Hand-over note after the visit to a phone-parts assembler

They need a benchtop cartesian dispensing robot: three straight axes that lay adhesive from a syringe, in its own guarded cabinet, loaded by hand now and tied into a line later. Today operators run the bead by hand and scrap too many covers.

**Work**
- Plastic back covers, 152 x 55 x 2.5 mm, corner radius 3 mm, 25 g, three per load, lying loose.
- The bead runs at least 3 mm inside the edge and must repeat within 0.05 mm. It must start and stop cleanly, with no drool between covers.
- Travel 300 x 300 mm in plan and 100 mm vertically; 800 mm/s in plan, 320 mm/s vertically.
- 3 kg payload on the vertical axis, for later heads. It must not fall when power goes.

**Must take**
- Their 30 cc barrels, 25.4 mm across, and Luer needles.
- 230 V by an IEC C13 lead, 500 W at most; plant air at 6 bar by 6 mm tube.
- Their teaching pendant (M12, 12 pins) and the line's cable (M12, 8 pins).

**Place**
- A bench space 850 mm wide and 1,000 mm deep, with 1,800 mm free above the bench. Walkways pass on both sides, and opened access must not block them.
- 110 kg at most.
- Clean indoor shop, but adhesive drips.

**Safety and standards**
- Opening the guard stops all motion. Teaching with it open is limited to 250 mm/s.
- Emissions to EN 55011 class A.

**Business**
- About 60 a year, at a middle price: above hobby machines, below semiconductor equipment.
- We are a small automation builder with milling, turning, sawing, printing and assembly. Suppliers cover castings, mouldings, sheet work, extrusions, welding, circuit boards and standard motion parts.

# The design

**Three loose covers and one needle**

Three covers side by side, with room for fingers between them, make a field of 152 x 221 mm at a pitch of 83 mm. The 300 mm travels cover that. What shapes the machine is that the covers lie loose. A stop from 800 mm/s in 0.1 s is 8 m/s² over 40 mm, and a plastic cover on a smooth tray slides at about 3 m/s². A moving table would throw the covers against their nests at each turn, so the tray stands still and the needle makes all three moves.

I first try a single rail at the left with an overhanging arm. The needle gets up to 302 mm from that rail. If the guide yields 0.01 mm across its 15 mm width, the needle moves 0.2 mm. That loses, and I put a rail on each side, 390 mm between centres, with a bridge across.

Only the left rail is driven. I estimate 7.1 kg for the bridge, 4.1 for the carriage with its vertical axis, 1.4 for the head and 3 for payload: 15.6 kg. With the carriage far right, braking turns the bridge with 8.5 x 8 x 0.302 + 7.1 x 8 x 0.2 = 32 N m. The left slider's two ball blocks, 42.4 mm apart, take that with 750 N each, against 4.6 kN rated. A second motor would only bring a synchronising problem. Two dowels square the bridge on the left slider. The holes over the right one are 6.5 mm for M5, so that the bridge can't bind between the rails.

**One axis, built four times**

All four axes share one extruded body, 73 x 55 mm, with a 15 mm profile rail on its floor and a 12 mm ball screw above. The right rail has no screw. Three bodies of 406 mm and one of 198 mm make 85 m of section a year, enough to use a die of our own. Seat, base and ends are milled, because a pressed surface won't align a guide.

Lead 20 mm in plan needs 2,400 rpm, and lead 10 mm on the vertical axis needs 1,920, both within a 3,000 rpm, 100 W servo.

- Front to back: 15.6 kg x 8 m/s² = 125 N, against 90 N rated and 269 N peak. That takes 0.44 N m, so it may last (0.32/0.44)² = 53 % of the time. A non-stop 300 mm shuttle accelerates and brakes for 42 %, which leaves a little for friction and for spinning up screw and rotor.
- Left to right: 8.5 x 8 = 68 N, against 85 N rated and 254 N peak.
- Vertical: 4.4 x 9.81 = 43 N of weight, against 171 N rated and 507 N peak.

A ball screw runs backwards under load, so the vertical motor has a 0.32 N m spring brake. The weight asks 43 x 0.01 / 2π = 0.07 N m.

The left rail's motor sits in line behind a disc coupling. On the bridge an in-line motor would end 9 mm beyond the left side panel. Moving the axis right cures that, but leaves motor and coupling hanging past the beam, inside a cable chain's loop, where they are awkward to reach. That motor therefore folds behind the beam on a belt, and the vertical one folds beside its axis. The price is that the motor's brake holds the head through a belt, which is a service item: with that brake alone, a broken belt would drop the head, perhaps on a hand at the tray. An in-line motor would cure that, but the air valves stand in its way. So a second spring brake, 40 mm across and 24 mm high, sits under the axis on the screw itself. It holds 0.2 N m against the 0.07, and passes nearly 5 mm above the screws of the left rail's strip.

One gap stays. While the vertical axis is jogged in teaching, both brakes are lifted and only the belt carries the head. The controller therefore lifts the screw's brake in teaching only while that axis moves, and hands must stay off the tray meanwhile. A warning doesn't close the gap: before release the screw needs a sensor that drops its brake when the belt breaks. The model has none yet.

A 1.5 mm stainless strip stands 5 mm over each slot and catches drips. It is no dust seal, and the blocks and nuts rely on their own wipers. Urethane pegs begin to catch the sliders 1 mm beyond each limit.

**Where the bridge gives**

The beam is an extruded angle with a web of 8 x 87.5 mm and a 10 mm flange. With 83 N at mid-span the web alone bends 83 x 390³ / (48 x 69,000 x 447,000) = 0.003 mm. Twist is worse. If all 8.5 kg hung at the needle, 187 mm ahead, the bare angle would let the needle down by about 0.3 mm. The axis body bolted along the web takes much of that, but I can't put a safe figure on the rest; angle and body have to be calculated together before release. The 10 mm deck also gives, by 0.1 mm or so under the moving mass. Both repeat from cycle to cycle, and a laser height sensor on the head reads the cover's real height.

**Cutting off the bead**

Pulsed air on the syringe alone is cheapest, but a nearly empty 30 cc barrel keeps pushing while it vents, and the needle drools. I put a needle valve between barrel and needle. Pilot air at 5 bar under a 20 mm piston with an 8 mm rod gives 264 mm² x 0.5 = 132 N. The spring asks 65 N shut and 75 N open, and the seals drag about 31 N by estimate. That leaves 26 N to open, so the valve needs at least 4 bar. The stem lifts 1 mm off its seat, and from there a 1.5 mm bore, 26 mm long, leads to the needle. Two dowels return the valve to its place after cleaning.

**Cabinet, guard and wires**

The frame is bolted 40 x 40 profile. A welded frame would need machining and paint, and its walls offer no slots for panels. The deck is aluminium: 0.75 x 0.8 m of 10 mm steel weighs 31 kg more and breaks the mass limit. The controls hang on an upright plate under the deck, behind a hatch in the left side. Beside the machine they would cost bench width.

A side-hinged door, opened wide, would stand in a walkway. This one hinges at the top and folds back over the roof. Two torque hinges give 12 N m against about 9 N m of door.

A safety relay reads door, emergency stop, pendant and line. The drives brake first, and torque is cut 0.15 s later. Absolute encoders make homing switches unnecessary. Six lines run through the first cable chain, 55 mm wide with an 88 mm bend radius, and four go on through the second. A bought two-stage filter sits on the floor near the mains inlet.

At sixty a year I mill blocks and plates, have the sheet lasered, saw the profiles, and print the slider caps and belt covers. No moulding tool pays. Guides, screws, motors, drives, chains and fittings are bought.

**Putting it together**

Each axis is built on the bench; only the bridge's motor waits until its axis is on the beam, because it sits behind it. The left rail goes on two dowels in the deck. The right one swings about a single dowel and is set parallel with a dial gauge. The loaded deck then goes down between the posts, followed by bridge, carriage, head and chains. The panels go on with their switches and sockets, the bay is wired through the side openings, and then come hatches, roof and door. Needle, barrel and tray come off from the front.

**Against the brief**

- Travel 300 x 300 x 100 mm: met as stroke, missed as a full box. Over the leftmost 49 mm the head meets the left rail, so only the upper 45 mm of vertical travel is usable there. The covers lie clear of that zone. For the full box the left rail must stand 49 mm further out, which makes the cabinet 762 + 49 = 811 mm wide; the longer beam, whose web must still stop short of the bridge's belt, and the wider door on its hinges have to be worked out again. The model that follows doesn't have this yet, and its release waits for it.
- Three covers, bead 3 mm inside the edge: met. The needle stops 0.5 mm short of the front cover's outer edge.
- Speeds: met by the screw speeds above.
- Payload 3 kg, held without power: met by the brake on the screw, even with a broken belt. Only a vertical jog in teaching still hangs on the belt, and stays open.
- Repeat within 0.05 mm: missed on the cover. I expect 0.02 mm of the axes, to be tested, but each nest is 0.4 mm larger than its cover. Springs must push the covers against fixed edges, and aren't drawn yet.
- Clean start and stop: to be tested with their adhesive.
- Barrel, needles, C14 inlet, air, pendant and line sockets: met by size, with a 25.8 mm ring for the 25.4 mm barrel, a Luer cone, 6 mm fittings, and 12 and 8 pins. Whether the signals match isn't shown; the buyer must be asked for both pin-outs.
- 500 W: met by estimate. Three 100 W motors at about 80 % efficiency and the 50 W supply draw about 430 W.
- Bench space: met, 762 mm wide over the hatch screws, or 811 mm with the full box, and 901 mm deep from handle to air gauge.
- Headroom: met. The door's edge passes 1,537 mm as it swings, and reaches about 0.6 m out in front.
- Walkways: met. The 730 mm door swings within the cabinet's width, and the hatches lift off whole once their earth leads are undone.
- 110 kg: met by estimate. My first figure is 80 kg, but with cables and screws it may reach 95, and the wider cabinet adds about 3. To be weighed.
- Drips: met for a straight fall, by 36 mm strips over 28 mm slots, and by mat and tray under the work.
- Guard stop and 250 mm/s teaching: provided, stopping time to be tested. The controller alone holds the 250 mm/s; the risk assessment must show whether that is enough.
- EN 55011 class A: to be tested.
- Sixty a year: these processes suit five a month, but the hours for each machine have to be worked out.
- Middle price: not costed.

design.py (build123d, millimetres) builds the pieces and their assembly, and ends with product, the parts list, where each made piece names the folder of its shop programs. Its other words: bodies: what moves as one, the first standing still; joins: how the copies of a body hold; joints: a tree, each at 0 in the pose drawn; stops: copies that meet at the end of a range; loops: pins that close a linkage; couples: gears, screws, belts and cables; springs: their two ends; cables: drawn only; order: each copy with the way it comes from, and how far; show: about six seconds of the product at work; yearly: how many are made in a year; spec: the ratings, loads, sizes and flows of such a product; drives: what moves each axis; tools: tool points with their payload. Part 1 of 4:

FILE: design.py
"""Inline cartesian dispensing robot: a three-axis ball screw gantry with a syringe-fed needle valve, in a profile cabinet."""
import bisect
import functools
import itertools
import math
from collections import namedtuple

from build123d import *


# ---------------------------------------------------------------- holes
WAYS = {"+X": (1, 0, 0), "-X": (-1, 0, 0), "+Y": (0, 1, 0), "-Y": (0, -1, 0), "+Z": (0, 0, 1), "-Z": (0, 0, -1)}
PITCH = {3: 0.5, 4: 0.7, 5: 0.8, 6: 1, 8: 1.25}  # ISO coarse threads
CORE = {3: 2.5, 4: 3.3, 5: 4.2, 6: 5, 8: 6.8}
CLEARANCE = {3: 3.4, 4: 4.5, 5: 5.5, 6: 6.6}
COUNTERBORE = {3: 6, 4: 7.5, 5: 9.5}
RUN_OUT = 2.5  # pitches of core hole under a blind thread
REAM_STOCK, REAM_ROOM = 0.2, 0.6  # left for the reamer, and drilled beyond it
FIT = 0.02  # a dowel's hole is so much under or over size
LEAD_IN = 0.4
LOW = (Align.CENTER, Align.CENTER, Align.MIN)
HIGH = (Align.CENTER, Align.CENTER, Align.MAX)

Holes = namedtuple("Holes", "kind way spots d depth through head sink", defaults=(True, 0, 0))  # way: the face they open to


def drilled(d, way, spots, depth, through=True):
    return Holes("drilled", way, spots, d, depth, through)


def clear(size, way, spots, depth, sink=0):
    return Holes("drilled", way, spots, CLEARANCE[size], depth, True, COUNTERBORE[size] if sink else 0, sink)


def tapped(size, way, spots, depth, through=False):
    return Holes("tapped", way, spots, size, depth, through)


def reamed(d, way, spots, depth, through=False):
    return Holes("reamed", way, spots, d, depth, through)


def mouths(holes):
    return [Plane(spot, z_dir=WAYS[holes.way]).location for spot in holes.spots]


def cut_holes(table):
    """Cuts a table of holes into the part being built."""
    for holes in table.values():
        with Locations(*mouths(holes)):
            Cylinder(holes.d / 2, holes.depth, align=HIGH, mode=Mode.SUBTRACT)
            if holes.kind == "tapped" and not holes.through:
                Cylinder(CORE[holes.d] / 2, holes.depth + RUN_OUT * PITCH[holes.d], align=HIGH, mode=Mode.SUBTRACT)
            if holes.kind in ("reamed", "bored"):
                Cone(holes.d / 2, holes.d / 2 + LEAD_IN, LEAD_IN, align=HIGH, mode=Mode.SUBTRACT)
            if holes.kind == "reamed" and not holes.through:
                Cylinder((holes.d - REAM_STOCK) / 2, holes.depth + REAM_ROOM, align=HIGH, mode=Mode.SUBTRACT)
            if holes.kind == "countersunk":
                Cone(holes.d / 2, holes.head / 2, (holes.head - holes.d) / 2, align=HIGH, mode=Mode.SUBTRACT)
            elif holes.head:
                Cylinder(holes.head / 2, holes.sink, align=HIGH, mode=Mode.SUBTRACT)


def block(x, y, z, mode=Mode.ADD):
    """A box between two values on each axis."""
    with Locations((sum(x) / 2, sum(y) / 2, sum(z) / 2)):
        Box(abs(x[1] - x[0]), abs(y[1] - y[0]), abs(z[1] - z[0]), mode=mode)


def rod(d, start, end, at=(0, 0), plane=Plane.XY, mode=Mode.ADD):
    """A cylinder square to a plane, between two heights."""
    with Locations(plane.location * Pos(*at, min(start, end))):
        Cylinder(d / 2, abs(end - start), align=LOW, mode=mode)


def both_sides(half):
    """An outline from its right half."""
    return [*half, *[(-u, v) for u, v in reversed(half)]]


def corners_at(sketch, *points):
    return [v for v in sketch.vertices() if any(math.dist((v.X, v.Y), p) < 0.01 for p in points)]


def around(size):
    return (-size / 2, size / 2)


SIDES = (-1, 1)

# ---------------------------------------------------------------- cabinet
DECK_Z = 260  # the deck's top above the floor
DECK_T = 10
INNER_W, INNER_D, HOOD_H = 670, 720, 600  # between the profiles
MIDDLE_X, MIDDLE_Y = -10, 225  # the cabinet's middle, from the middle between the fronts of the rails
PROFILE, PROFILE_R = 40, 3  # 40 x 40 profile with 8 mm slots
SLOT_W, SLOT_LIP, SLOT_DEEP, SLOT_ROOM, SLOT_SIDE = 8.2, 4.5, 12.2, 20.5, 3.5
PROFILE_VOID, PROFILE_WALL = 5.6, 2.2
OUTER_W, OUTER_D = INNER_W + 2 * PROFILE, INNER_D + 2 * PROFILE
POST_X, POST_Y = (INNER_W + PROFILE) / 2, (INNER_D + PROFILE) / 2
FOOT_H, FOOT_PAD = 15, 2
LEVELS = (60, DECK_Z + PROFILE / 2, DECK_Z + HOOD_H + PROFILE / 2)  # the rails' middles
TOP_Z, BOTTOM_Z = LEVELS[2] + PROFILE / 2, LEVELS[0] - PROFILE / 2
FLOOR_Z, FLOOR_T = LEVELS[0] + PROFILE / 2, 3
PANEL_T, ROOF_T, DOOR_T = 2, 5, 3
PANEL_PITCH = 520  # between the two screws on a rail
EDGE_GAP, NOTCH_R = 0.5, 3.5
KEY_WAY = 7  # lets a key through the post to a rail's bolt
POST_HOLES = {"keys x": drilled(KEY_WAY, "-X", [(-PROFILE / 2, 0, z - FOOT_H) for z in LEVELS], PROFILE - SLOT_DEEP),
              "keys y": drilled(KEY_WAY, "-Y", [(0, -PROFILE / 2, z - FOOT_H) for z in LEVELS], PROFILE - SLOT_DEEP),
              "foot": tapped(8, "-Z", [(0, 0, 0)], 34)}


def rail_holes(length):
    return {"start": tapped(8, "-Z", [(0, 0, -length / 2)], 18), "end": tapped(8, "+Z", [(0, 0, length / 2)], 18)}


def slot_outline(size, width, lip_t, deep, room, side):
    half, lip = size / 2, size / 2 - lip_t
    floor, knee = half - deep, lip - side
    return both_sides([(width / 2, half), (width / 2, lip), (room / 2, lip), (room / 2, knee), (room / 2 - knee + floor, floor)])[::-1]


def profile_section():
    with BuildSketch() as section:
        RectangleRounded(PROFILE, PROFILE, PROFILE_R)
        with PolarLocations(0, 4):
            Polygon(*slot_outline(PROFILE, SLOT_W, SLOT_LIP, SLOT_DEEP, SLOT_ROOM, SLOT_SIDE), align=None, mode=Mode.SUBTRACT)
        with GridLocations(*[PROFILE - 2 * PROFILE_WALL - PROFILE_VOID] * 2, 2, 2):
            RectangleRounded(PROFILE_VOID, PROFILE_VOID, 1, mode=Mode.SUBTRACT)
        Circle(CORE[8] / 2, mode=Mode.SUBTRACT)
    return section.sketch


def make_post():
    with BuildPart() as post:
        extrude(profile_section(), amount=TOP_Z - FOOT_H)
        cut_holes(POST_HOLES)
    return post.part


def frame_rail(length):
    with BuildPart() as rail:
        extrude(profile_section(), amount=length / 2, both=True)
        cut_holes(rail_holes(length))
    return rail.part


def make_cross_rail():
    return frame_rail(INNER_W)


def make_side_rail():
    return frame_rail(INNER_D)


def notched_outline():
    """The outline of deck and floor: the cabinet's footprint less the four posts."""
    with BuildSketch() as outline:
        Rectangle(OUTER_W - 2 * EDGE_GAP, OUTER_D - 2 * EDGE_GAP)
        with GridLocations(2 * POST_X + PROFILE, 2 * POST_Y + PROFILE, 2, 2):
            RectangleRounded(2 * (PROFILE + EDGE_GAP), 2 * (PROFILE + EDGE_GAP), NOTCH_R, mode=Mode.SUBTRACT)
    return outline.sketch


def rim_spots(z, along=around(PANEL_PITCH)):
    """Screws over the slots of the four rails of one level."""
    return [(side * POST_X, y, z) for side in SIDES for y in along] + [(x, side * POST_Y, z) for side in SIDES for x in along]


# ---------------------------------------------------------------- axis module: x along it, y across, z up from its base
AXIS_W, AXIS_H, AXIS_CHAMFER = 73, 55, 4
LONG_STROKE, Z_STROKE = 300, 100
FAR_REST, MOTOR_REST = 51, 55  # the slider's middle from the body's ends at the limits
Z_FAR_REST, Z_MOTOR_REST = 47, 51  # the slow axis needs less room to stop
LONG_BODY, Z_BODY = LONG_STROKE + FAR_REST + MOTOR_REST, Z_STROKE + Z_FAR_REST + Z_MOTOR_REST
SLOT_HALF, LIP_T = 14, 2.5
BODY_FLOOR, SEAT_Z = 9, 8
GUIDE_W, GUIDE_H, GUIDE_PITCH, GUIDE_SINK = 15, 10, 40, 4.5  # miniature profile rail of size 15
BLOCK_L, BLOCK_W, BLOCK_H, BLOCK_GAP = 42, 32, 16, 4
BLOCK_HOLES, BLOCK_PITCH = (20, 25), 42.4
RAIL_SEAT = (-GUIDE_W / 2, GUIDE_W / 2 + 0.1)  # rail and blocks are pushed against the first flank of their seats as they are screwed down
BLOCK_SEAT, BLOCK_SEAT_DEEP = (-BLOCK_W / 2, BLOCK_W / 2 + 0.3), 1.5
SCREW_Z, SCREW_D = 38, 12  # the ball screw's height and diameter
LONG_LEAD, Z_LEAD = 20, 10
BASE_PITCH, BASE_BOSS = 50, 12  # two rows of M6 in the base
LONG_BASE, Z_BASE = (73, 203, 333), (74, 174)
LONG_PINS, Z_PINS = (43, 363), (24, 154)  # a 5 H7 hole and a slot in the base, for the two dowels that aim the axis
PIN_Y, PIN_DEEP, PIN_SLOT, PIN_PROUD = BASE_PITCH / 2, 6, 7, 5
END_SCREWS = [(side * 31, z) for side in SIDES for z in (6.5, 46)]
END_DOWELS = [(side * 14, 4.5) for side in SIDES]
END_T, BEARING_T = 12, 24
STRIP_W, STRIP_T, STRIP_Z = 36, 1.5, 60
STRIP_SCREWS, STRIP_INSET, STRIP_LAP = around(22), 6, 11
SLIDER_L, SLIDER_TOP, SLIDER_HALF = 72, 66, 24
SLIDER_Z = SEAT_Z + BLOCK_H
SLIDER_GAP, WING_T = 1, 3
WING_Z = AXIS_H + SLIDER_GAP
TABLE_SCREWS = [(x, y) for x in around(36) for y in around(56)]  # the tool face: four M5 and two 5 H7
TABLE_DOWELS = [(0, y) for y in around(56)]
SLIDER_CAP_L, SLIDER_CAP_TOP, SLIDER_CAP_ARCH = 10, SLIDER_TOP - 0.5, (49, 63.5)  # the arch, wide and high, passes over the end blocks
SLIDER_CAP_SCREWS = [(y, 61) for y in around(61)]
NUT_D, NUT_L, NUT_FLANGE, NUT_FLAT, NUT_T, NUT_PITCH = 24, 30, 48, 26, 10, 38
NUT_ROOM, NUT_KEY_WAY = 0.5, 5  # the nut centres itself on the screw in its bore, and a key reaches its screws through the bearing block
FIXED_BEARING, FLOAT_BEARING = (8, 22, 7), (6, 19, 6)  # 708 and 626: bore, outside, width
BEARING_WALL, SHIM = 3, (16, 22, 0.3)  # the shim is picked on assembly, so that the spigot clamps the outer rings
SPIGOT_L = BEARING_T - BEARING_WALL - 2 * FIXED_BEARING[2] - SHIM[2]
SPIGOT_D, SPIGOT_BORE = FIXED_BEARING[1] - 0.04, 16.5
SQUARE = [(y, z) for y in around(26) for z in around(26)]  # four M4 round the screw
SCREW_BRAKE_D, SCREW_BRAKE_T, SCREW_BRAKE_BORE, SCREW_BRAKE_HUB = 40, 24, 5, 16  # under the slow axis, on the screw itself, so that it holds without the belt
SCREW_BRAKE_BOLTS = [(0, -16), (-13.86, 8), (13.86, 8)]  # three M3 round the screw
# Two urethane pegs at each end of a rail, 14 free on X and Y. The bridge's 5 J squeeze its four by 4.2, the carriage's 2.7 J its two by 4.4;
# nothing hard meets before 7.8
BUFFERS, BUFFER_D, BUFFER_GRIP, BUFFER_SEAT, OVERRUN = [(y, 30) for y in around(37)], 8, 0.3, 8, 1
BUFFER_ROOM = (12, 6)  # the bearing block is opened round them, so that they can swell
BUFFER_NAMES = {18: "Short buffer", 22: "Buffer", 26: "Long buffer"}  # by length
BLOCK_CROWN, BLANKED = 48, [(17, y) for y in around(36)]  # the bearing block's flat top, and two blanked M4 in it for a cable clamp
END_COVER_T, INSET_W, INSET_H = 1, 40, 36  # the plates on the rails' fronts, and the window in the guide's
BODY_HALF = [(35.5, 0), (36.5, 1), (36.5, 17.8), (34.7, 17.8), (34.7, 16.3), (31.5, 16.3), (31.5, 23.7), (34.7, 23.7), (34.7, 22.2), (36.5, 22.2),  # slot for M4 nuts
             (36.5, 32), (35.7, 32.5), (35.7, 33.5), (36.5, 34),  # seam
             (AXIS_W / 2, AXIS_H - AXIS_CHAMFER), (AXIS_W / 2 - AXIS_CHAMFER, AXIS_H), (SLOT_HALF, AXIS_H), (SLOT_HALF, AXIS_H - LIP_T),
             (25.5, AXIS_H - LIP_T), (25.5, 42), (32, 37), (32, 29), (28.5, 26), (28.5, BASE_BOSS), (20, BASE_BOSS), (17, BODY_FLOOR)]


def guide_spots(length):
    count = (length - 20) // GUIDE_PITCH + 1
    return [length / 2 + (k - (count - 1) / 2) * GUIDE_PITCH for k in range(count)]


def body_holes(length, base=(), pins=()):
    return {"base": tapped(6, "-Z", [(x, y, 0) for x in base for y in around(BASE_PITCH)], BASE_BOSS, True),
            "pin": reamed(5 + FIT, "-Z", [(x, PIN_Y, 0) for x in pins[:1]], PIN_DEEP),
            "guide": tapped(3, "-Z", [(x, 0, 0) for x in guide_spots(length)], SEAT_Z, True),
            "far screws": tapped(4, "-X", [(0, *p) for p in END_SCREWS], 11), "motor screws": tapped(4, "+X", [(length, *p) for p in END_SCREWS], 11),
            "far dowels": reamed(3 - FIT, "-X", [(0, *p) for p in END_DOWELS], 6), "motor dowels": reamed(3 - FIT, "+X", [(length, *p) for p in END_DOWELS], 6)}


def body_section(stock=0):
    with BuildSketch() as section:
        Polygon(*both_sides([(BODY_HALF[0][0] - stock, -stock), *BODY_HALF[1:]]), align=None)
    return section.sketch


def pin_slot(pins):
    with BuildSketch() as slot:
        with Locations((pins[1], PIN_Y)):
            SlotOverall(PIN_SLOT, 5 + FIT)
    return slot.sketch


def axis_body(length, base, pins):
    with BuildPart() as body:
        extrude(Plane.YZ * body_section(), amount=length, dir=(1, 0, 0))
        block((0, length), RAIL_SEAT, (SEAT_Z, BODY_FLOOR), Mode.SUBTRACT)
        extrude(pin_slot(pins), amount=PIN_DEEP, mode=Mode.SUBTRACT)
        cut_holes(body_holes(length, base, pins))
    return body.part


def make_long_body():
    return axis_body(LONG_BODY, LONG_BASE, LONG_PINS)


def make_z_body():
    return axis_body(Z_BODY, Z_BASE, Z_PINS)


SLIDER_HOLES = {"blocks": clear(3, "+Z", [(b + x, y, WING_Z + WING_T) for b in around(BLOCK_PITCH) for x in around(BLOCK_HOLES[0]) for y in around(BLOCK_HOLES[1])], WING_Z + WING_T - SLIDER_Z, 32.5),
                "table": tapped(5, "+Z", [(*p, SLIDER_TOP) for p in TABLE_SCREWS], SLIDER_TOP - WING_Z, True),
                "dowels": reamed(5 - FIT, "+Z", [(*p, SLIDER_TOP) for p in TABLE_DOWELS], 7),
                "nut": Holes("bored", "+X", [(SLIDER_L / 2, 0, SCREW_Z)], NUT_D + NUT_ROOM, NUT_L + 1, False),
                "nut screws": tapped(4, "+X", [(SLIDER_L / 2, y, SCREW_Z) for y in around(NUT_PITCH)], 10),
                "motor cap": tapped(3, "+X", [(SLIDER_L / 2, *p) for p in SLIDER_CAP_SCREWS], 6),
                "far cap": tapped(3, "-X", [(-SLIDER_L / 2, *p) for p in SLIDER_CAP_SCREWS], 6)}
SLIDER_CAP_HOLES = {"screws": clear(3, "+X", [(SLIDER_CAP_L, *p) for p in SLIDER_CAP_SCREWS], SLIDER_CAP_L, SLIDER_CAP_L / 2)}


def slider_section(stock=0):
    neck, shoulder, pad = SLOT_HALF - SLIDER_GAP, AXIS_H - LIP_T - SLIDER_GAP, STRIP_W / 2 + SLIDER_GAP
    half = [(SLIDER_HALF, SLIDER_Z - BLOCK_SEAT_DEEP - stock), (SLIDER_HALF, shoulder - 6), (SLIDER_HALF - 6, shoulder), (neck, shoulder), (neck, WING_Z), (AXIS_W / 2, WING_Z),
            (AXIS_W / 2, SLIDER_TOP + stock), (pad, SLIDER_TOP + stock), (pad, WING_Z + WING_T)]
    with BuildSketch() as section:
        Polygon(*both_sides(half), align=None)
        with Locations((0, SCREW_Z)):
            Circle(SCREW_D / 2 + 2, mode=Mode.SUBTRACT)
    return section.sketch


def make_slider():
    with BuildPart() as slider:
        extrude(Plane.YZ * slider_section(), amount=SLIDER_L / 2, both=True)
        block(around(SLIDER_L), BLOCK_SEAT, (SLIDER_Z - BLOCK_SEAT_DEEP, SLIDER_Z), Mode.SUBTRACT)
        cut_holes(SLIDER_HOLES)
    return slider.part


def make_slider_cap():
    with BuildPart() as cap:
        block((0, SLIDER_CAP_L), around(AXIS_W), (WING_Z, SLIDER_CAP_TOP))
        fillet(cap.edges().filter_by(Axis.Z).group_by(Axis.X)[-1], 1.5)
        chamfer(cap.faces().sort_by(Axis.Z)[-1].edges().sort_by(Axis.X)[1:], 0.5)
        block((0, SLIDER_CAP_L), around(SLIDER_CAP_ARCH[0]), (WING_Z, SLIDER_CAP_ARCH[1]), Mode.SUBTRACT)
        cut_holes(SLIDER_CAP_HOLES)
    return cap.part


def end_outline(crown=STRIP_W):
    """The body's outline, raised in the middle to carry the strip."""
    root = (crown / 2 + STRIP_Z - AXIS_H, AXIS_H)
    with BuildSketch() as outline:
        Polygon(*both_sides([*BODY_HALF[:2], (AXIS_W / 2, AXIS_H - AXIS_CHAMFER), (AXIS_W / 2 - AXIS_CHAMFER, AXIS_H), root, (crown / 2, STRIP_Z)]), align=None)
        fillet(corners_at(outline, root, (-root[0], root[1])), 6)
    return outline.sketch


def end_holes(way, thickness, room=0):
    """What all end pieces share; their inner face lies at x = 0, and the outer one looks that way."""
    out, inward = WAYS[way][0], "-X" if way == "+X" else "+X"
    return {"screws": clear(4, way, [(out * thickness, *p) for p in END_SCREWS], thickness, thickness - 7),
            "dowels": reamed(3 + FIT, inward, [(0, *p) for p in END_DOWELS], 5),
            "buffers": Holes("drilled", inward, [(0, *p) for p in BUFFERS], BUFFER_D - BUFFER_GRIP, room + BUFFER_SEAT, False, BUFFER_ROOM[0] if room else 0, room),
            "strip": tapped(3, "+Z", [(out * STRIP_INSET, y, STRIP_Z) for y in STRIP_SCREWS], 6)}


GUIDE_END_HOLES = end_holes("-X", END_T)
END_BLOCK_HOLES = {**GUIDE_END_HOLES, "bearing": Holes("bored", "+X", [(0, 0, SCREW_Z)], FLOAT_BEARING[1] + 0.02, END_T - 2, False)}
Z_END_BLOCK_HOLES = {**END_BLOCK_HOLES, "shaft": drilled(8, "-X", [(-END_T, 0, SCREW_Z)], END_T),
                     "brake": tapped(3, "-X", [(-END_T, y, SCREW_Z + z) for y, z in SCREW_BRAKE_BOLTS], 7)}
BEARING_BLOCK_HOLES = {**end_holes("+X", BEARING_T, BUFFER_ROOM[1]),
                       "shaft": drilled(17, "+X", [(BEARING_T, 0, SCREW_Z)], BEARING_T),
                       "keys": drilled(NUT_KEY_WAY, "+X", [(BEARING_T, y, SCREW_Z) for y in around(NUT_PITCH)], BEARING_T),
                       "bearings": Holes("bored", "+X", [(BEARING_T, 0, SCREW_Z)], FIXED_BEARING[1], BEARING_T - BEARING_WALL, False),
                       "square": tapped(4, "+X", [(BEARING_T, y, SCREW_Z + z) for y, z in SQUARE], 10),
                       "blanked": tapped(4, "+Z", [(*p, STRIP_Z) for p in BLANKED], 5.5)}


def make_end_block():
    with BuildPart() as end:
        extrude(Plane.YZ * end_outline(), amount=END_T, dir=(-1, 0, 0))
        cut_holes(END_BLOCK_HOLES)
    return end.part


def make_z_end_block():
    with BuildPart() as end:
        extrude(Plane.YZ * end_outline(), amount=END_T, dir=(-1, 0, 0))
        cut_holes(Z_END_BLOCK_HOLES)
    return end.part


def make_guide_end():
    with BuildPart() as end:
        extrude(Plane.YZ * end_outline(), amount=END_T, dir=(-1, 0, 0))
        cut_holes(GUIDE_END_HOLES)
    return end.part


def make_bearing_block():
    with BuildPart() as end:
        extrude(Plane.YZ * end_outline(BLOCK_CROWN), amount=BEARING_T, dir=(1, 0, 0))
        cut_holes(BEARING_BLOCK_HOLES)
    return end.part


def make_end_cover():
    with BuildPart() as cover:
        extrude(end_outline(), amount=END_COVER_T)
    return cover.part


def make_guide_cover():
    with BuildPart() as cover:
        with BuildSketch():
            add(end_outline())
            with Locations((0, STRIP_Z)):
                RectangleRounded(INSET_W, 2 * INSET_H, 6, mode=Mode.SUBTRACT)
        extrude(amount=END_COVER_T)
    return cover.part


def strip_holes(length):
    return {"screws": clear(3, "+Z", [(x, y, STRIP_T) for x in (-STRIP_INSET, length + STRIP_INSET) for y in STRIP_SCREWS], STRIP_T)}


def cover_strip(length):
    with BuildPart() as strip:
        with BuildSketch():
            with Locations((length / 2, 0)):
                RectangleRounded(length + 2 * STRIP_LAP, STRIP_W, 2)
        extrude(amount=STRIP_T)
        cut_holes(strip_holes(length))
    return strip.part


def make_long_strip():
    return cover_strip(LONG_BODY)


def make_z_strip():
    return cover_strip(Z_BODY)


# ---------------------------------------------------------------- motors and their mounts
MOTOR_W, MOTOR_SPIGOT, MOTOR_PCD, MOTOR_SHAFT, SHAFT_L = 40, 30, 46, 8, 25  # 100 W servo with the 40 mm flange
MOTOR_L, BRAKE_L, MOTOR_FLANGE = 70, 40, 5
MOTOR_BOLT = MOTOR_PCD / 2 * math.cos(math.radians(45))
POWER_AT, ENCODER_AT, PLUG_Y = 40, 10, 24.5  # the plugs: from the flange, from the back and from the axis
DRIVE_END = 6  # the ball screw's drive end
Y_FOLD, Z_FOLD, BELT_TAKE_UP = 67.5, 58.5, 1  # from screw to motor
PULLEY_D, PULLEY_X, PULLEY_HUB, PULLEY_L = 18.3, 9, 6, 16
PLATE_T, PLATE_W, PLATE_END, PLATE_R = 8, 48, 25.5, 6
COVER_H, COVER_WALL, COVER_BOSS = 21, 2.5, 10
COVER_SCREWS = [(-27, 0), (30, 0)]
PULLEY_PLATE_HOLES = {"shaft": drilled(SPIGOT_BORE, "+X", [(PLATE_T, 0, 0)], PLATE_T + SPIGOT_L),
                      "square": clear(4, "+X", [(PLATE_T, *p) for p in SQUARE], PLATE_T),
                      "cover": tapped(3, "+X", [(PLATE_T, *p) for p in COVER_SCREWS], PLATE_T, True)}
PULLEY_COVER_HOLES = {"screws": clear(3, "+X", [(COVER_H, *p) for p in COVER_SCREWS], COVER_H, 3.5)}
MOTOR_SCREWS = [(side * MOTOR_BOLT, -side * MOTOR_BOLT) for side in SIDES]


def motor_plugs(length):
    return (-POWER_AT, ENCODER_AT - length)


def plate_outline(fold, inset=0):
    with BuildSketch() as outline:
        with Locations(((fold + PLATE_END - AXIS_W / 2) / 2, 0)):
            RectangleRounded(fold + PLATE_END + AXIS_W / 2 - 2 * inset, PLATE_W - 2 * inset, PLATE_R - inset)
    return outline.sketch


def motor_slots(fold):
    with BuildSketch() as slots:
        with Locations((fold, 0)):
            SlotCenterToCenter(2 * BELT_TAKE_UP, MOTOR_SPIGOT + 0.1)
        with Locations((fold, 0)), Locations(*MOTOR_SCREWS):
            SlotCenterToCenter(2 * BELT_TAKE_UP, CLEARANCE[4])
    return slots.sketch


def spigot():
    """Pilots in the bearing block and clamps the outer rings of its bearings."""
    with BuildPart() as pilot:
        rod(SPIGOT_D, -SPIGOT_L, 0, plane=Plane.YZ)
        chamfer(pilot.edges().sort_by(Axis.X)[0], LEAD_IN)
    return pilot.part


def pulley_plate(fold):
    with BuildPart() as plate:
        extrude(Plane.YZ * plate_outline(fold), amount=PLATE_T, dir=(1, 0, 0))
        add(spigot())
        extrude(Plane.YZ * motor_slots(fold), amount=PLATE_T, dir=(1, 0, 0), mode=Mode.SUBTRACT)
        cut_holes(PULLEY_PLATE_HOLES)
    return plate.part


def make_y_pulley_plate():
    return pulley_plate(Y_FOLD)


def make_z_pulley_plate():
    return pulley_plate(Z_FOLD)


def belt_cover(fold):
    with BuildPart() as cover:
        extrude(Plane.YZ * plate_outline(fold), amount=COVER_H, dir=(1, 0, 0))
        chamfer(cover.edges().group_by(Axis.X)[-1], 2)
        extrude(Plane.YZ * plate_outline(fold, COVER_WALL), amount=COVER_H - COVER_WALL, dir=(1, 0, 0), mode=Mode.SUBTRACT)
        for spot in COVER_SCREWS:
            rod(COVER_BOSS, 0, COVER_H, spot, Plane.YZ)
        cut_holes(PULLEY_COVER_HOLES)
    return cover.part


def make_y_belt_cover():
    return belt_cover(Y_FOLD)


def make_z_belt_cover():
    return belt_cover(Z_FOLD)


HOOD_T, HOOD_R, HOOD_L = 1, 1, 132  # the X motor's cover
HOUSING_L, HOUSING_W, HOUSING_WALL = 54, AXIS_W - 2 * HOOD_T, 8
COUPLING_D, COUPLING_L, COUPLING_X, COUPLING_HUB = 20, 26, 14, 10
COUPLING_SCREWS = [(x, 6.5) for x in (COUPLING_HUB / 2, COUPLING_L - COUPLING_HUB / 2)]
HOOD_SCREWS = [(12, 14), (42, 14)]
HOUSING_HOLES = {"shaft": drilled(SPIGOT_BORE, "+X", [(HOUSING_L, 0, SCREW_Z)], HOUSING_L + SPIGOT_L),
                 "coupling": Holes("milled", "+X", [(HOUSING_L, 0, SCREW_Z)], COUPLING_D + 6, HOUSING_L - HOUSING_WALL, False),
                 "square": clear(4, "+X", [(HOUSING_L, y, SCREW_Z + z) for y, z in SQUARE if y != z], HOUSING_L, HOUSING_L - HOUSING_WALL),
                 "motor spigot": Holes("bored", "+X", [(HOUSING_L, 0, SCREW_Z)], MOTOR_SPIGOT + 0.02, 3, False),
                 "motor": tapped(4, "+X", [(HOUSING_L, side * MOTOR_BOLT, SCREW_Z + side * MOTOR_BOLT) for side in SIDES], 9),
                 "keys": drilled(6, "+Z", [(COUPLING_X + x, y, STRIP_Z) for x, y in COUPLING_SCREWS], STRIP_Z - SCREW_Z - 8.5),  # for the coupling's clamp screws
                 "hood left": tapped(3, "+Y", [(x, HOUSING_W / 2, z) for x, z in HOOD_SCREWS], 6),
                 "hood right": tapped(3, "-Y", [(x, -HOUSING_W / 2, z) for x, z in HOOD_SCREWS], 6)}
HOOD_HOLES = {"left": clear(3, "+Y", [(x, AXIS_W / 2, z) for x, z in HOOD_SCREWS], HOOD_T), "right": clear(3, "-Y", [(x, -AXIS_W / 2, z) for x, z in HOOD_SCREWS], HOOD_T)}


def housing_outline():
    with BuildSketch() as outline:
        Rectangle(HOUSING_W, STRIP_Z, align=(Align.CENTER, Align.MIN))
        chamfer(outline.vertices(), 1.5)
    return outline.sketch


def make_coupling_housing():
    with BuildPart() as housing:
        extrude(Plane.YZ * housing_outline(), amount=HOUSING_L, dir=(1, 0, 0))
        with Locations((0, 0, SCREW_Z)):
            add(spigot())
        cut_holes(HOUSING_HOLES)
    return housing.part


def bent_section(outside, inside, thickness, radius):
    """The section of a bent sheet, from the corners of its two faces."""
    with BuildSketch() as section:
        Polygon(*outside, *inside[::-1], align=None)
        fillet(corners_at(section, *inside[1:-1]), radius)
        fillet(corners_at(section, *outside[1:-1]), radius + thickness)
    return section.sketch


def make_motor_hood():
    outside = both_sides([(AXIS_W / 2, HOOD_T), (AXIS_W / 2, STRIP_Z + HOOD_T)])
    inside = both_sides([(HOUSING_W / 2, HOOD_T), (HOUSING_W / 2, STRIP_Z)])
    with BuildPart() as hood:
        extrude(Plane.YZ * bent_section(outside, inside, HOOD_T, HOOD_R), amount=HOOD_L, dir=(1, 0, 0))
        cut_holes(HOOD_HOLES)
    return hood.part


# ---------------------------------------------------------------- gantry; heights from the deck
RAIL_SPAN = 390
X_AT, Y_AT, Z_AT = 200, 191, 100  # each slider's travel from its far limit, as drawn
BRIDGE_Y = END_T + FAR_REST + X_AT  # the X sliders' middle
FOOT_T = 10
BEAM_Y, BEAM_Z = 290, SLIDER_TOP + FOOT_T  # the web's front and the flange's underside
BEAM_FROM, BEAM_TO = -262, 272
WEB_T, FLANGE_T, FLANGE_W, BEAM_FILLET = 8, 10, 58, 3
WEB_SEAMS, SEAM_W, SEAM_DEEP = (31, 70), 1.2, 0.6  # two grooves along the web's front
Y_START, Y_AXIS_Z = 158, 127  # the Y body's right end and its middle's height
BEAM_H = Y_AXIS_Z + AXIS_W / 2 - BEAM_Z
HEAD_X = Y_START - FAR_REST - Y_AT
Z_PLATE_T, Z_START = 10, 104  # the Z body's lower end
Z_BASE_Y = BEAM_Y - SLIDER_TOP - Z_PLATE_T
TOOL_Z = Z_START + Z_FAR_REST + Z_AT

LINK_P, LINK_H, LINK_T, LINK_PLAY, LINK_PIN = 35, 25, 2, 0.3, 8  # drag chain
LANE = 7  # from cable to cable in a chain
BAR_W, BAR_T, LINK_SWING = 16, 2.5, 30  # a link bends one way only, so many degrees
CHAIN_LIFT, CHAIN_FOOT, CHAIN_FOOT_T, CHAIN_HOLE = LINK_H / 2 + LINK_PLAY, (16, 40), 4, 29
# Links in the lower run, hinges in the bend, links in the upper run, links that never lift; the moving end's foot is inside the loop (1) or outside (-1).
Chain = namedtuple("Chain", "width lower bend upper still foot")
X_CHAIN, Y_CHAIN = Chain(55, 6, 8, 5, 4, 1), Chain(40, 4.25, 9.5, 5.25, 2, -1)
X_CHAIN_X, X_CHAIN_Y = -296, 332  # the fixed end's pin
Y_CHAIN_X, Y_CHAIN_Y = -42, BEAM_Y + WEB_T / 2
TROUGH_FROM, TROUGH_TO, TROUGH_W, TROUGH_H, TROUGH_T, TROUGH_WALL = -95, 227, 50, 12, 5, 3
TROUGH_Z, TROUGH_SCREWS = BEAM_Z + BEAM_H, (-15, 110, 200)


def chain_turns(chain, travel=0):
    """The angle at each pin when the moving end has gone so far toward the bend."""
    start = chain.lower + travel / 2 / LINK_P
    return [180 / chain.bend * max(0, min(k + 1, start + chain.bend) - max(k, start)) for k in range(round(chain.lower + chain.bend + chain.upper) - 1)]


def chain_span(chain):
    """From the first pin to the last: toward the bend, and up."""
    return [round(sum(LINK_P * part(math.radians(slope)) for slope in itertools.accumulate(chain_turns(chain))), 1) for part in (math.cos, math.sin)]


def chain_screws(chain):
    return around(chain.width - 25)


X_BRACKET_Z = chain_span(X_CHAIN)[1]  # its top
X_BRACKET_T, X_BRACKET_R, X_BRACKET_DROP = 4, 4, 28
X_BRACKET_LEG, X_BRACKET_WING, X_BRACKET_REACH = (-258, -208), (-326, 14), 40  # the leg's ends; the wing's end and its front edge
X_BRACKET_SCREWS = [(x, -20) for x in (-248, -218)]
X_FOOT_Y = X_CHAIN_Y - chain_span(X_CHAIN)[0] + CHAIN_HOLE
ARM_T, ARM_REACH, ARM_WAIST = 4, 104, (-3, 50)
ARM_Z = TROUGH_Z + TROUGH_T + chain_span(Y_CHAIN)[1] + 2 * CHAIN_LIFT  # its underside, from which the chain hangs
Y_FOOT_X = Y_CHAIN_X + chain_span(Y_CHAIN)[0] - CHAIN_HOLE
ARM_SCREWS = around(50)


def table_spots(side, spots=TABLE_SCREWS, z=FLANGE_T):
    return [(side * RAIL_SPAN / 2 - y, BRIDGE_Y + x - BEAM_Y, z) for x, y in spots]


BRIDGE_FOOT_HOLES = {"screws": clear(5, "+Z", [(*p, FOOT_T) for p in TABLE_SCREWS], FOOT_T), "dowels": reamed(5 + FIT, "+Z", [(*p, FOOT_T) for p in TABLE_DOWELS], FOOT_T, True)}
BEAM_HOLES = {"driven side": clear(5, "+Z", table_spots(-1), FLANGE_T),
              "guided side": drilled(6.5, "+Z", table_spots(1), FLANGE_T),  # wide, to take up the span between the two rails
              "dowels": reamed(5 + FIT, "-Z", table_spots(-1, TABLE_DOWELS, 0), FLANGE_T, True),  # they square the bridge
              "pins": reamed(5 - FIT, "-Y", [(Y_START - x, 0, Y_AXIS_Z - BEAM_Z - PIN_Y) for x in LONG_PINS], WEB_T, True),
              "axis": clear(6, "+Y", [(Y_START - x, WEB_T, Y_AXIS_Z - BEAM_Z + z) for x in LONG_BASE for z in around(BASE_PITCH)], WEB_T),
              "spare": clear(6, "+Y", [(x, WEB_T, z) for x in (178, 214, 258) for z in (20, 65)], WEB_T),
              "trough": tapped(3, "+Z", [(x, WEB_T / 2, BEAM_H) for x in TROUGH_SCREWS], 8),
              "bracket": tapped(4, "+Y", [(x, WEB_T, X_BRACKET_Z + z - BEAM_Z) for x, z in X_BRACKET_SCREWS], WEB_T, True)}
TROUGH_HOLES = {"screws": Holes("countersunk", "+Z", [(x, 0, TROUGH_T) for x in TROUGH_SCREWS], CLEARANCE[3], TROUGH_T, True, 6.72),
                "chain": tapped(4, "+Z", [(Y_CHAIN_X - CHAIN_HOLE, y, TROUGH_T) for y in chain_screws(Y_CHAIN)], TROUGH_T, True)}
X_BRACKET_HOLES = {"screws": clear(4, "+Y", [(x, X_BRACKET_T, z) for x, z in X_BRACKET_SCREWS], X_BRACKET_T),
                   "chain": clear(4, "+Z", [(X_CHAIN_X + x, X_FOOT_Y - BEAM_Y - WEB_T, 0) for x in chain_screws(X_CHAIN)], X_BRACKET_T)}
ARM_HOLES = {"screws": clear(4, "+Z", [(x, Z_PLATE_T / 2, ARM_T) for x in ARM_SCREWS], ARM_T),
             "chain": clear(4, "+Z", [(Y_FOOT_X - HEAD_X, Y_CHAIN_Y - Z_BASE_Y + y, ARM_T) for y in chain_screws(Y_CHAIN)], ARM_T)}


def make_bridge_foot():
    with BuildPart() as foot:
        block(around(SLIDER_L), around(AXIS_W), (0, FOOT_T))
        cut_holes(BRIDGE_FOOT_HOLES)
    return foot.part


def beam_section(stock=0):
    """With stock, for the underside and the web's front, which are milled square to each other."""
    with BuildSketch() as section:
        Polygon((-FLANGE_W, -stock), (WEB_T, -stock), (WEB_T, BEAM_H), (0, BEAM_H), (0, FLANGE_T), (-FLANGE_W, FLANGE_T), align=None)
        fillet(corners_at(section, (0, FLANGE_T)), BEAM_FILLET)
        if stock:
            with Locations((0, BEAM_H)):
                Rectangle(stock, BEAM_H - FLANGE_T - BEAM_FILLET - 1, align=(Align.MAX, Align.MAX))
        with Locations(*[(0, z) for z in WEB_SEAMS]):
            Rectangle(2 * SEAM_DEEP, SEAM_W, mode=Mode.SUBTRACT)
    return section.sketch


def make_beam():
    with BuildPart() as beam:
        extrude(Plane.YZ.offset(BEAM_FROM) * beam_section(), amount=BEAM_TO - BEAM_FROM, dir=(1, 0, 0))
        cut_holes(BEAM_HOLES)
    return beam.part


def trough_section():
    inner = TROUGH_W / 2 - TROUGH_WALL
    with BuildSketch() as section:
        Polygon(*both_sides([(TROUGH_W / 2, 0), (TROUGH_W / 2, TROUGH_H), (inner, TROUGH_H), (inner, TROUGH_T)]), align=None)
    return section.sketch


def make_chain_trough():
    with BuildPart() as trough:
        extrude(Plane.YZ.offset(TROUGH_FROM) * trough_section(), amount=TROUGH_TO - TROUGH_FROM, dir=(1, 0, 0))
        cut_holes(TROUGH_HOLES)
    return trough.part


def make_chain_bracket():
    t = X_BRACKET_T
    section = bent_section([(0, -X_BRACKET_DROP), (0, 0), (X_BRACKET_REACH, 0)], [(t, -X_BRACKET_DROP), (t, -t), (X_BRACKET_REACH, -t)], t, X_BRACKET_R)
    with BuildPart() as bracket:
        extrude(Plane.YZ.offset(X_BRACKET_LEG[0]) * section, amount=X_BRACKET_LEG[1] - X_BRACKET_LEG[0], dir=(1, 0, 0))
        block((X_BRACKET_WING[0], X_BRACKET_LEG[0]), (X_BRACKET_WING[1], X_BRACKET_REACH), (-t, 0))
        cut_holes(X_BRACKET_HOLES)
    return bracket.part


def make_chain_arm():
    half = AXIS_W / 2
    with BuildPart() as arm:
        with BuildSketch() as outline:
            Polygon((-half, 0), (half, 0), (half, Z_PLATE_T), ARM_WAIST, (ARM_WAIST[0], ARM_REACH), (-half, ARM_REACH), align=None)
            fillet(outline.vertices(), 3)
        extrude(amount=ARM_T)
        cut_holes(ARM_HOLES)
    return arm.part


# The Z plate and the tool plate: x to the right, y up, z toward the front, from the middle of the slider that carries them.
AIR_VALVE, AIR_VALVE_X, BOX_X, AIR_VALVE_Y = (20, 32, 18), (5, 25), -15, 247  # the two white valves and the junction box: size and places
AIR_VALVE_SCREWS = [(-5, -10), (5, 4)]
Z_PLATE_TOP = ARM_Z - Y_AXIS_Z
Z_PLATE_HOLES = {"slider": clear(5, "+Z", [(*p, Z_PLATE_T) for p in TABLE_SCREWS], Z_PLATE_T, 5.5),
                 "dowels": reamed(5 + FIT, "+Z", [(*p, Z_PLATE_T) for p in TABLE_DOWELS], Z_PLATE_T, True),
                 "pins": reamed(5 - FIT, "+Z", [(-PIN_Y, Z_START + y - Y_AXIS_Z, Z_PLATE_T) for y in Z_PINS], Z_PLATE_T, True),
                 "axis": clear(6, "+Z", [(x, Z_START + y - Y_AXIS_Z, Z_PLATE_T) for x in around(BASE_PITCH) for y in Z_BASE], Z_PLATE_T),
                 "valves": tapped(3, "+Z", [(at + x, AIR_VALVE_Y + y, Z_PLATE_T) for at in (*AIR_VALVE_X, BOX_X) for x, y in AIR_VALVE_SCREWS], Z_PLATE_T, True),
                 "arm": tapped(4, "+Y", [(x, Z_PLATE_TOP, Z_PLATE_T / 2) for x in ARM_SCREWS], 9)}


def make_z_plate():
    with BuildPart() as plate:
        block(around(AXIS_W), (-AXIS_W / 2, Z_PLATE_TOP), (0, Z_PLATE_T))
        cut_holes(Z_PLATE_HOLES)
    return plate.part


# ---------------------------------------------------------------- dispensing head; the valve's origin is on the needle's axis, under its body
TOOL_T, TOOL_TOP, TOOL_DROP, TOOL_WING = 10, 44, 73, (-68, -30)
VALVE_W, VALVE_FRONT, VALVE_BACK, VALVE_H = 36, 13, 31, 62
VALVE_SCREWS, VALVE_DOWELS = [(-14, 48), (14, 12)], [(12, 48), (-12, 12)]  # the dowels bring the needle back to its place after cleaning
CYLINDER_D, CYLINDER_Z, ROD_D, ROD_Z, STEM_D, LIFT = 20, 34, 8, 16, 3, 1
PISTON_Z, PISTON_T, ROD_END, PIN_D, RUNNING = 38, 8, 20, 10, 0.06
CORD, GROOVE_W, GROOVE_DEEP, ROD_GROOVE_Z = 1.5, 2, 1.25, 30  # O-rings and their grooves
SLIDING_DEEP, STEM_GROOVE = 1.33, 5.6  # the three that slide are squeezed only 11 to 13 %, and drag about 31 N
STEM_GRIP, STEM_TIP = 7, 1
SPRING_D, SPRING_WIRE, SPRING_COILS, SPRING_FREE = 15, 1.8, 4, 22.5  # 65 N shut and 75 N open, against 132 N of air at 5 bar
SPRING_FITTED = VALVE_H - PISTON_Z - PISTON_T
CAP_T, SYRINGE_Y, BARREL_D, RING_D = 6, -30, 25.4, 32
FLUID_W, FLUID_H, FLUID_FRONT, FLUID_BACK, CHANNEL_Z = 22, 20, 39, 12, -8
FLUID_SCREWS = [(7, 7), (-7, -7)]
CENTRING_D, CENTRING_PLAY, FLUID_SPIGOT, SEAT_SPIGOT = 10, 0.03, 3, 2  # spigots centre the block in the body and the seat in the block
SEAT_THREAD, SEAT_COLLAR, SEAT_BORE, SEAT_CONE = 9, (13, 3), 1.5, 2.6
SEAT_SEAL = 1.2  # the room for the O-ring over the seat's spigot
NOSE_D, NOSE_PITCH, NOSE_RELIEF, NOSE_END = 10, 1, (8.4, 1.5), -8.5  # M10 x 1 for the tip nut; heights from the block's underside
LUER_TIP, LUER_L, LUER_TAPER = 4, 7.5, 0.06  # ISO 80369-7 Luer cone
LUER_END = NOSE_END - LUER_L - 1.5
STEM_Z = SEAT_THREAD - FLUID_H - (SEAT_CONE - STEM_TIP) / 2
HUB_Z, HUB_FLANGE, NEEDLE_HUB, CANNULA = LUER_END + 6.5, 1, 13, 12.7
NEEDLE_Z = HUB_Z - FLUID_H - NEEDLE_HUB - CANNULA
TIP_NUT_D, TIP_NUT_BORE, TIP_NUT_THREAD = 14, 6.6, 5.5  # knurled; it draws the needle's flange up on to the cone
TIP_NUT_TOP, TIP_NUT_FLOOR = -SEAT_COLLAR[1] - NOSE_RELIEF[1], HUB_Z - HUB_FLANGE
TIP_NUT_END = TIP_NUT_FLOOR - 1.5
PILOT, PILOT_PORT, PILOT_SCREWS = (15, (-6, 24), (14, 56)), 36, [(16, 22), (16, 40)]
SENSOR, SENSOR_AT, SENSOR_SCREWS = (40, 40, 20), (-48, -53), [(-14, 14), (14, -14)]
TOOL_PLATE_HOLES = {"slider": clear(5, "+Z", [(y, x, TOOL_T) for x, y in TABLE_SCREWS], TOOL_T, 5.5),
                    "dowels": reamed(5 + FIT, "+Z", [(y, x, TOOL_T) for x, y in TABLE_DOWELS], TOOL_T, True),
                    "valve dowels": reamed(4 - FIT, "+Z", [(x, z - TOOL_DROP, TOOL_T) for x, z in VALVE_DOWELS], TOOL_T, True),
                    "valve": tapped(4, "+Z", [(x, z - TOOL_DROP, TOOL_T) for x, z in VALVE_SCREWS], TOOL_T, True),
                    "sensor": tapped(3, "+Z", [(SENSOR_AT[0] + x, SENSOR_AT[1] + y, TOOL_T) for x, y in SENSOR_SCREWS], TOOL_T, True)}
CAP_SCREWS = [(-12.5, 7), (12.5, -7)]
VALVE_BODY_HOLES = {"cylinder": Holes("bored", "+Z", [(0, 0, VALVE_H)], CYLINDER_D, VALVE_H - CYLINDER_Z, False),
                    "rod": reamed(ROD_D, "+Z", [(0, 0, CYLINDER_Z)], CYLINDER_Z - ROD_Z),
                    "stem": drilled(STEM_D + 0.4, "-Z", [(0, 0, 0)], ROD_Z),
                    "spigot": Holes("bored", "-Z", [(0, 0, 0)], CENTRING_D, FLUID_SPIGOT + 0.1, False),
                    "dowels": reamed(4 + FIT, "+Y", [(x, VALVE_BACK, z) for x, z in VALVE_DOWELS], 7),
                    "cap": tapped(3, "+Z", [(*p, VALVE_H) for p in CAP_SCREWS], 7),
                    "fluid block": tapped(3, "-Z", [(*p, 0) for p in FLUID_SCREWS], 8),
                    "screws": clear(4, "-Y", [(x, -VALVE_FRONT, z) for x, z in VALVE_SCREWS], VALVE_FRONT + VALVE_BACK),
                    "weep": drilled(2, "-Y", [(0, -VALVE_FRONT, ROD_Z + 2)], VALVE_FRONT - ROD_D / 2 + 1),
                    "air": drilled(2.5, "+X", [(VALVE_W / 2, 0, PILOT_PORT)], (VALVE_W - CYLINDER_D) / 2 + 1),
                    "pilot": tapped(3, "+X", [(VALVE_W / 2, *p) for p in PILOT_SCREWS], 6)}
VALVE_CAP_HOLES = {"screws": clear(3, "+Z", [(*p, CAP_T) for p in CAP_SCREWS], CAP_T), "vent": drilled(1.5, "+Z", [(0, (SPRING_D + CYLINDER_D) / 4, CAP_T)], CAP_T),
                   "ring": Holes("milled", "+Z", [(0, SYRINGE_Y, CAP_T)], BARREL_D + 0.4, CAP_T)}
FLUID_BLOCK_HOLES = {"stem": Holes("drilled", "+Z", [(0, 0, FLUID_SPIGOT)], STEM_D + 0.2, FLUID_SPIGOT + 6, True, STEM_GROOVE, GROOVE_W),
                     "inlet": tapped(5, "+Z", [(0, SYRINGE_Y, 0)], 6),
                     "chamber": drilled(CORE[6], "-Z", [(0, 0, -FLUID_H)], FLUID_H - 6, False),
                     "seal": Holes("bored", "-Z", [(0, 0, -FLUID_H)], CENTRING_D, SEAT_SPIGOT + SEAT_SEAL, False),
                     "seat": tapped(6, "-Z", [(0, 0, -FLUID_H)], SEAT_THREAD + 1.5),
                     "screws": clear(3, "-Z", [(*p, -FLUID_H) for p in FLUID_SCREWS], FLUID_H),
                     "channel": drilled(CORE[4], "-Y", [(0, -FLUID_FRONT, CHANNEL_Z)], FLUID_FRONT - 1.5),
                     "plug": tapped(4, "-Y", [(0, -FLUID_FRONT, CHANNEL_Z)], 6)}


def tool_outline():
    half = AXIS_W / 2
    with BuildSketch() as outline:
        Polygon((TOOL_WING[0], -TOOL_DROP), (half, -TOOL_DROP), (half, TOOL_TOP), (-half, TOOL_TOP), (-half, TOOL_WING[1]), TOOL_WING, align=None)
        inside = corners_at(outline, (-half, TOOL_WING[1]))
        fillet([v for v in outline.vertices() if v not in inside], 2)
        fillet(corners_at(outline, (-half, TOOL_WING[1])), 6)
    return outline.sketch


def make_tool_plate():
    with BuildPart() as plate:
        extrude(tool_outline(), amount=TOOL_T)
        cut_holes(TOOL_PLATE_HOLES)
    return plate.part


def valve_outline():
    with BuildSketch() as outline:
        with Locations((0, (VALVE_BACK - VALVE_FRONT) / 2)):
            RectangleRounded(VALVE_W, VALVE_FRONT + VALVE_BACK, 1.5)
    return outline.sketch


def make_valve_body():
    with BuildPart() as body:
        extrude(valve_outline(), amount=VALVE_H)
        cut_holes(VALVE_BODY_HOLES)
    return body.part

def cap_outline():
    with BuildSketch() as outline:
        add(valve_outline())
        with Locations((0, SYRINGE_Y)):
            Circle(RING_D / 2)
            Rectangle(RING_D, -SYRINGE_Y, align=(Align.CENTER, Align.MIN))
        Polygon(*both_sides([(RING_D / 2, SYRINGE_Y), (VALVE_W / 2, 1.5 - VALVE_FRONT)]), align=None)
    return outline.sketch


def make_valve_cap():
    with BuildPart() as cap:
        extrude(cap_outline(), amount=CAP_T)
        cut_holes(VALVE_CAP_HOLES)
    return cap.part


def fluid_outline():
    with BuildSketch() as outline:
        with Locations((0, (FLUID_BACK - FLUID_FRONT) / 2)):
            RectangleRounded(FLUID_W, FLUID_FRONT + FLUID_BACK, 4)
    return outline.sketch


def make_fluid_block():
    with BuildPart() as fluid:
        extrude(fluid_outline(), amount=-FLUID_H)
        rod(CENTRING_D - CENTRING_PLAY, 0, FLUID_SPIGOT)
        chamfer(fluid.edges().sort_by(Axis.Z)[-1], LEAD_IN)
        cut_holes(FLUID_BLOCK_HOLES)
    return fluid.part


def turned(profile):
    """A solid of revolution about z, from (radius, height) points."""
    with BuildPart() as part:
        with BuildSketch(Plane.XZ):
            Polygon(*profile, align=None)
        revolve(axis=Axis.Z)
    return part.part


PISTON_R, ROD_R = (CYLINDER_D - RUNNING) / 2, (ROD_D - RUNNING) / 2
PISTON_PROFILE = [(ROD_R - LEAD_IN, ROD_END), (ROD_R, ROD_END + LEAD_IN), (ROD_R, PISTON_Z), (PISTON_R - LEAD_IN, PISTON_Z), (PISTON_R, PISTON_Z + LEAD_IN),
                  (PISTON_R, PISTON_Z + PISTON_T), (PIN_D / 2, PISTON_Z + PISTON_T), (PIN_D / 2, VALVE_H - LIFT)]
PISTON_GROOVES = [(CYLINDER_D - 2 * SLIDING_DEEP, PISTON_Z + PISTON_T / 2), (ROD_D - 2 * SLIDING_DEEP, ROD_GROOVE_Z)]  # diameter, middle
PISTON_HOLES = {"stem": reamed(STEM_D - FIT, "-Z", [(0, 0, ROD_END)], STEM_GRIP)}
STEM_PROFILE = [(STEM_TIP / 2, STEM_Z), (STEM_D / 2, STEM_Z + (STEM_D - STEM_TIP) / 2), (STEM_D / 2, ROD_END + STEM_GRIP)]
SEAT_RELIEF, SEAT_R = (4.6, 2), (CENTRING_D - CENTRING_PLAY) / 2
SEAT_NOSE = [(LUER_TIP / 2, LUER_END), ((LUER_TIP + LUER_TAPER * (NOSE_END - LUER_END)) / 2, NOSE_END), (NOSE_D / 2 - 0.7, NOSE_END), (NOSE_D / 2, NOSE_END + 0.7)]
SEAT_PILOT = [(SEAT_COLLAR[0] / 2, 0), (SEAT_R, 0), (SEAT_R, SEAT_SPIGOT - 0.3), (SEAT_R - 0.3, SEAT_SPIGOT)]
SEAT_PROFILE = [*SEAT_NOSE, (NOSE_D / 2, TIP_NUT_TOP), (NOSE_RELIEF[0] / 2, TIP_NUT_TOP), (NOSE_RELIEF[0] / 2, -SEAT_COLLAR[1]), (SEAT_COLLAR[0] / 2, -SEAT_COLLAR[1]), *SEAT_PILOT,
                (SEAT_RELIEF[0] / 2, SEAT_SPIGOT), (SEAT_RELIEF[0] / 2, SEAT_SPIGOT + SEAT_RELIEF[1]), (3, SEAT_SPIGOT + SEAT_RELIEF[1]), (3, SEAT_THREAD - 0.7), (2.3, SEAT_THREAD)]
SEAT_FLATS = 11


def make_valve_piston():
    with BuildPart() as piston:
        add(turned([(0, ROD_END), *PISTON_PROFILE, (0, VALVE_H - LIFT)]))
        for d, z in PISTON_GROOVES:
            with BuildSketch(Plane.XY.offset(z)):
                Circle(CYLINDER_D)
                Circle(d / 2, mode=Mode.SUBTRACT)
            extrude(amount=GROOVE_W / 2, both=True, mode=Mode.SUBTRACT)
        cut_holes(PISTON_HOLES)
    return piston.part


def make_valve_stem():
    return turned([(0, STEM_Z), *STEM_PROFILE, (0, ROD_END + STEM_GRIP)])


def make_valve_seat():
    with BuildPart() as seat:
        add(turned([(SEAT_BORE / 2, LUER_END), *SEAT_PROFILE, (SEAT_CONE / 2, SEAT_THREAD), (SEAT_BORE / 2, SEAT_THREAD - (SEAT_CONE - SEAT_BORE) / 2)]))
        block(around(SEAT_COLLAR[0]), around(SEAT_FLATS), (LUER_END, SEAT_THREAD), Mode.INTERSECT)  # spanner flats
    return seat.part


def make_tip_nut():
    with BuildPart() as nut:
        rod(TIP_NUT_D, TIP_NUT_END, TIP_NUT_TOP)
        chamfer(nut.edges().filter_by(GeomType.CIRCLE), LEAD_IN)
        rod(NOSE_D, TIP_NUT_TOP - TIP_NUT_THREAD, TIP_NUT_TOP, mode=Mode.SUBTRACT)
        rod(NOSE_D - NOSE_PITCH, TIP_NUT_FLOOR, TIP_NUT_TOP, mode=Mode.SUBTRACT)
        rod(TIP_NUT_BORE, TIP_NUT_END, TIP_NUT_TOP, mode=Mode.SUBTRACT)
    return nut.part


def make_valve_spring():
    with BuildPart() as spring:
        rod(SPRING_D, 0, SPRING_FITTED)
        rod(SPRING_D - 2 * SPRING_WIRE, 0, SPRING_FITTED, mode=Mode.SUBTRACT)
    return spring.part


# ---------------------------------------------------------------- work surface
MAT_W, MAT_FROM, MAT_TO, MAT_T = 312, -72, 560, 2
TRAY_W, TRAY_L, TRAY_T, TRAY_Z, TRAY_Y = 182, 250, 10, 20, 17
PART, PART_R, PART_PITCH, NEST_DEEP = (152, 55, 2.5), 3, 83, 2
FINGER, FINGER_R, FINGER_DEEP, NEST_LEAD = (24, 79), 10, 7, 1  # a fingertip gets down beside the part, and a chamfer leads the part in
TRAY_POST_D, TRAY_PILOT = 16, (7, 3)  # a pilot at each end locates the tray on the deck
TRAY_POSTS = [(x, y) for x in around(90) for y in around(PART_PITCH)]
TRAY_WEB = TRAY_PILOT[1] + 0.5
TRAY_HOLES = {"heads": drilled(10.5, "+Z", [(*p, TRAY_T) for p in TRAY_POSTS], TRAY_T - TRAY_WEB, False),
              "pilots": reamed(TRAY_PILOT[0], "+Z", [(*p, TRAY_WEB) for p in TRAY_POSTS], TRAY_WEB, True),
              "corner": drilled(4, "+Z", [(TRAY_W / 2 - 6, 6 - TRAY_L / 2, TRAY_T)], TRAY_T)}
TRAY_POST_HOLES = {"thread": tapped(5, "+Z", [(0, 0, TRAY_Z + TRAY_PILOT[1])], TRAY_Z + 2 * TRAY_PILOT[1], True)}


def tray_outline():
    with BuildSketch() as outline:
        RectangleRounded(TRAY_W, TRAY_L, 3)
    return outline.sketch


def nests(grow=0):
    with BuildSketch() as pockets:
        with GridLocations(1, PART_PITCH, 1, 3):
            RectangleRounded(*[size + 0.4 + 2 * grow for size in PART[:2]], PART_R + 0.2 + grow)
    return pockets.sketch


def finger_slots(grow=0):
    with BuildSketch() as pockets:
        with GridLocations(1, PART_PITCH, 1, 3):
            RectangleRounded(*[size + 2 * grow for size in FINGER], FINGER_R + grow)
    return pockets.sketch


def make_tray():
    with BuildPart() as tray:
        extrude(tray_outline(), amount=TRAY_T)
        for pockets, deep in ((nests, NEST_DEEP), (finger_slots, FINGER_DEEP)):
            extrude(Plane.XY.offset(TRAY_T) * pockets(), amount=-deep, mode=Mode.SUBTRACT)
            extrude(Plane.XY.offset(TRAY_T - NEST_LEAD) * pockets(), amount=NEST_LEAD, taper=-45, mode=Mode.SUBTRACT)
        cut_holes(TRAY_HOLES)
    return tray.part


def make_tray_post():
    with BuildPart() as post:
        rod(TRAY_POST_D, 0, TRAY_Z)
        chamfer(post.edges().filter_by(GeomType.CIRCLE), LEAD_IN)
        rod(TRAY_PILOT[0] - CENTRING_PLAY, -TRAY_PILOT[1], TRAY_Z + TRAY_PILOT[1])
        ends = post.edges().filter_by(GeomType.CIRCLE).sort_by(Axis.Z)
        chamfer([ends[0], ends[-1]], 0.3)
        cut_holes(TRAY_POST_HOLES)
    return post.part


def make_mat():
    with BuildPart() as mat:
        with BuildSketch():
            with Locations((0, (MAT_FROM + MAT_TO) / 2)):
                Rectangle(MAT_W, MAT_TO - MAT_FROM)
            with Locations(*[(x, TRAY_Y + y) for x, y in TRAY_POSTS]):
                Circle(TRAY_POST_D / 2 + 0.5, mode=Mode.SUBTRACT)
        extrude(amount=MAT_T)
    return mat.part


# ---------------------------------------------------------------- deck, floor and panels; each from the cabinet's middle
def on_deck(points, z=0):
    return [(x - MIDDLE_X, y - MIDDLE_Y, z) for x, y in points]


CHAIN_PORT, CHAIN_PORT_SIZE = (X_CHAIN_X, 420), (52, 24)  # where the cables come up
MOTOR_PORT, MOTOR_PORT_SIZE = (-RAIL_SPAN / 2 - PLUG_Y, END_T + LONG_BODY + BEARING_T + HOUSING_L - sum(motor_plugs(MOTOR_L)) / 2), (16, 36)
DOOR_PORT, PORT_D, DECK_EARTH = (305, 525), 12, (X_CHAIN_X, 250)
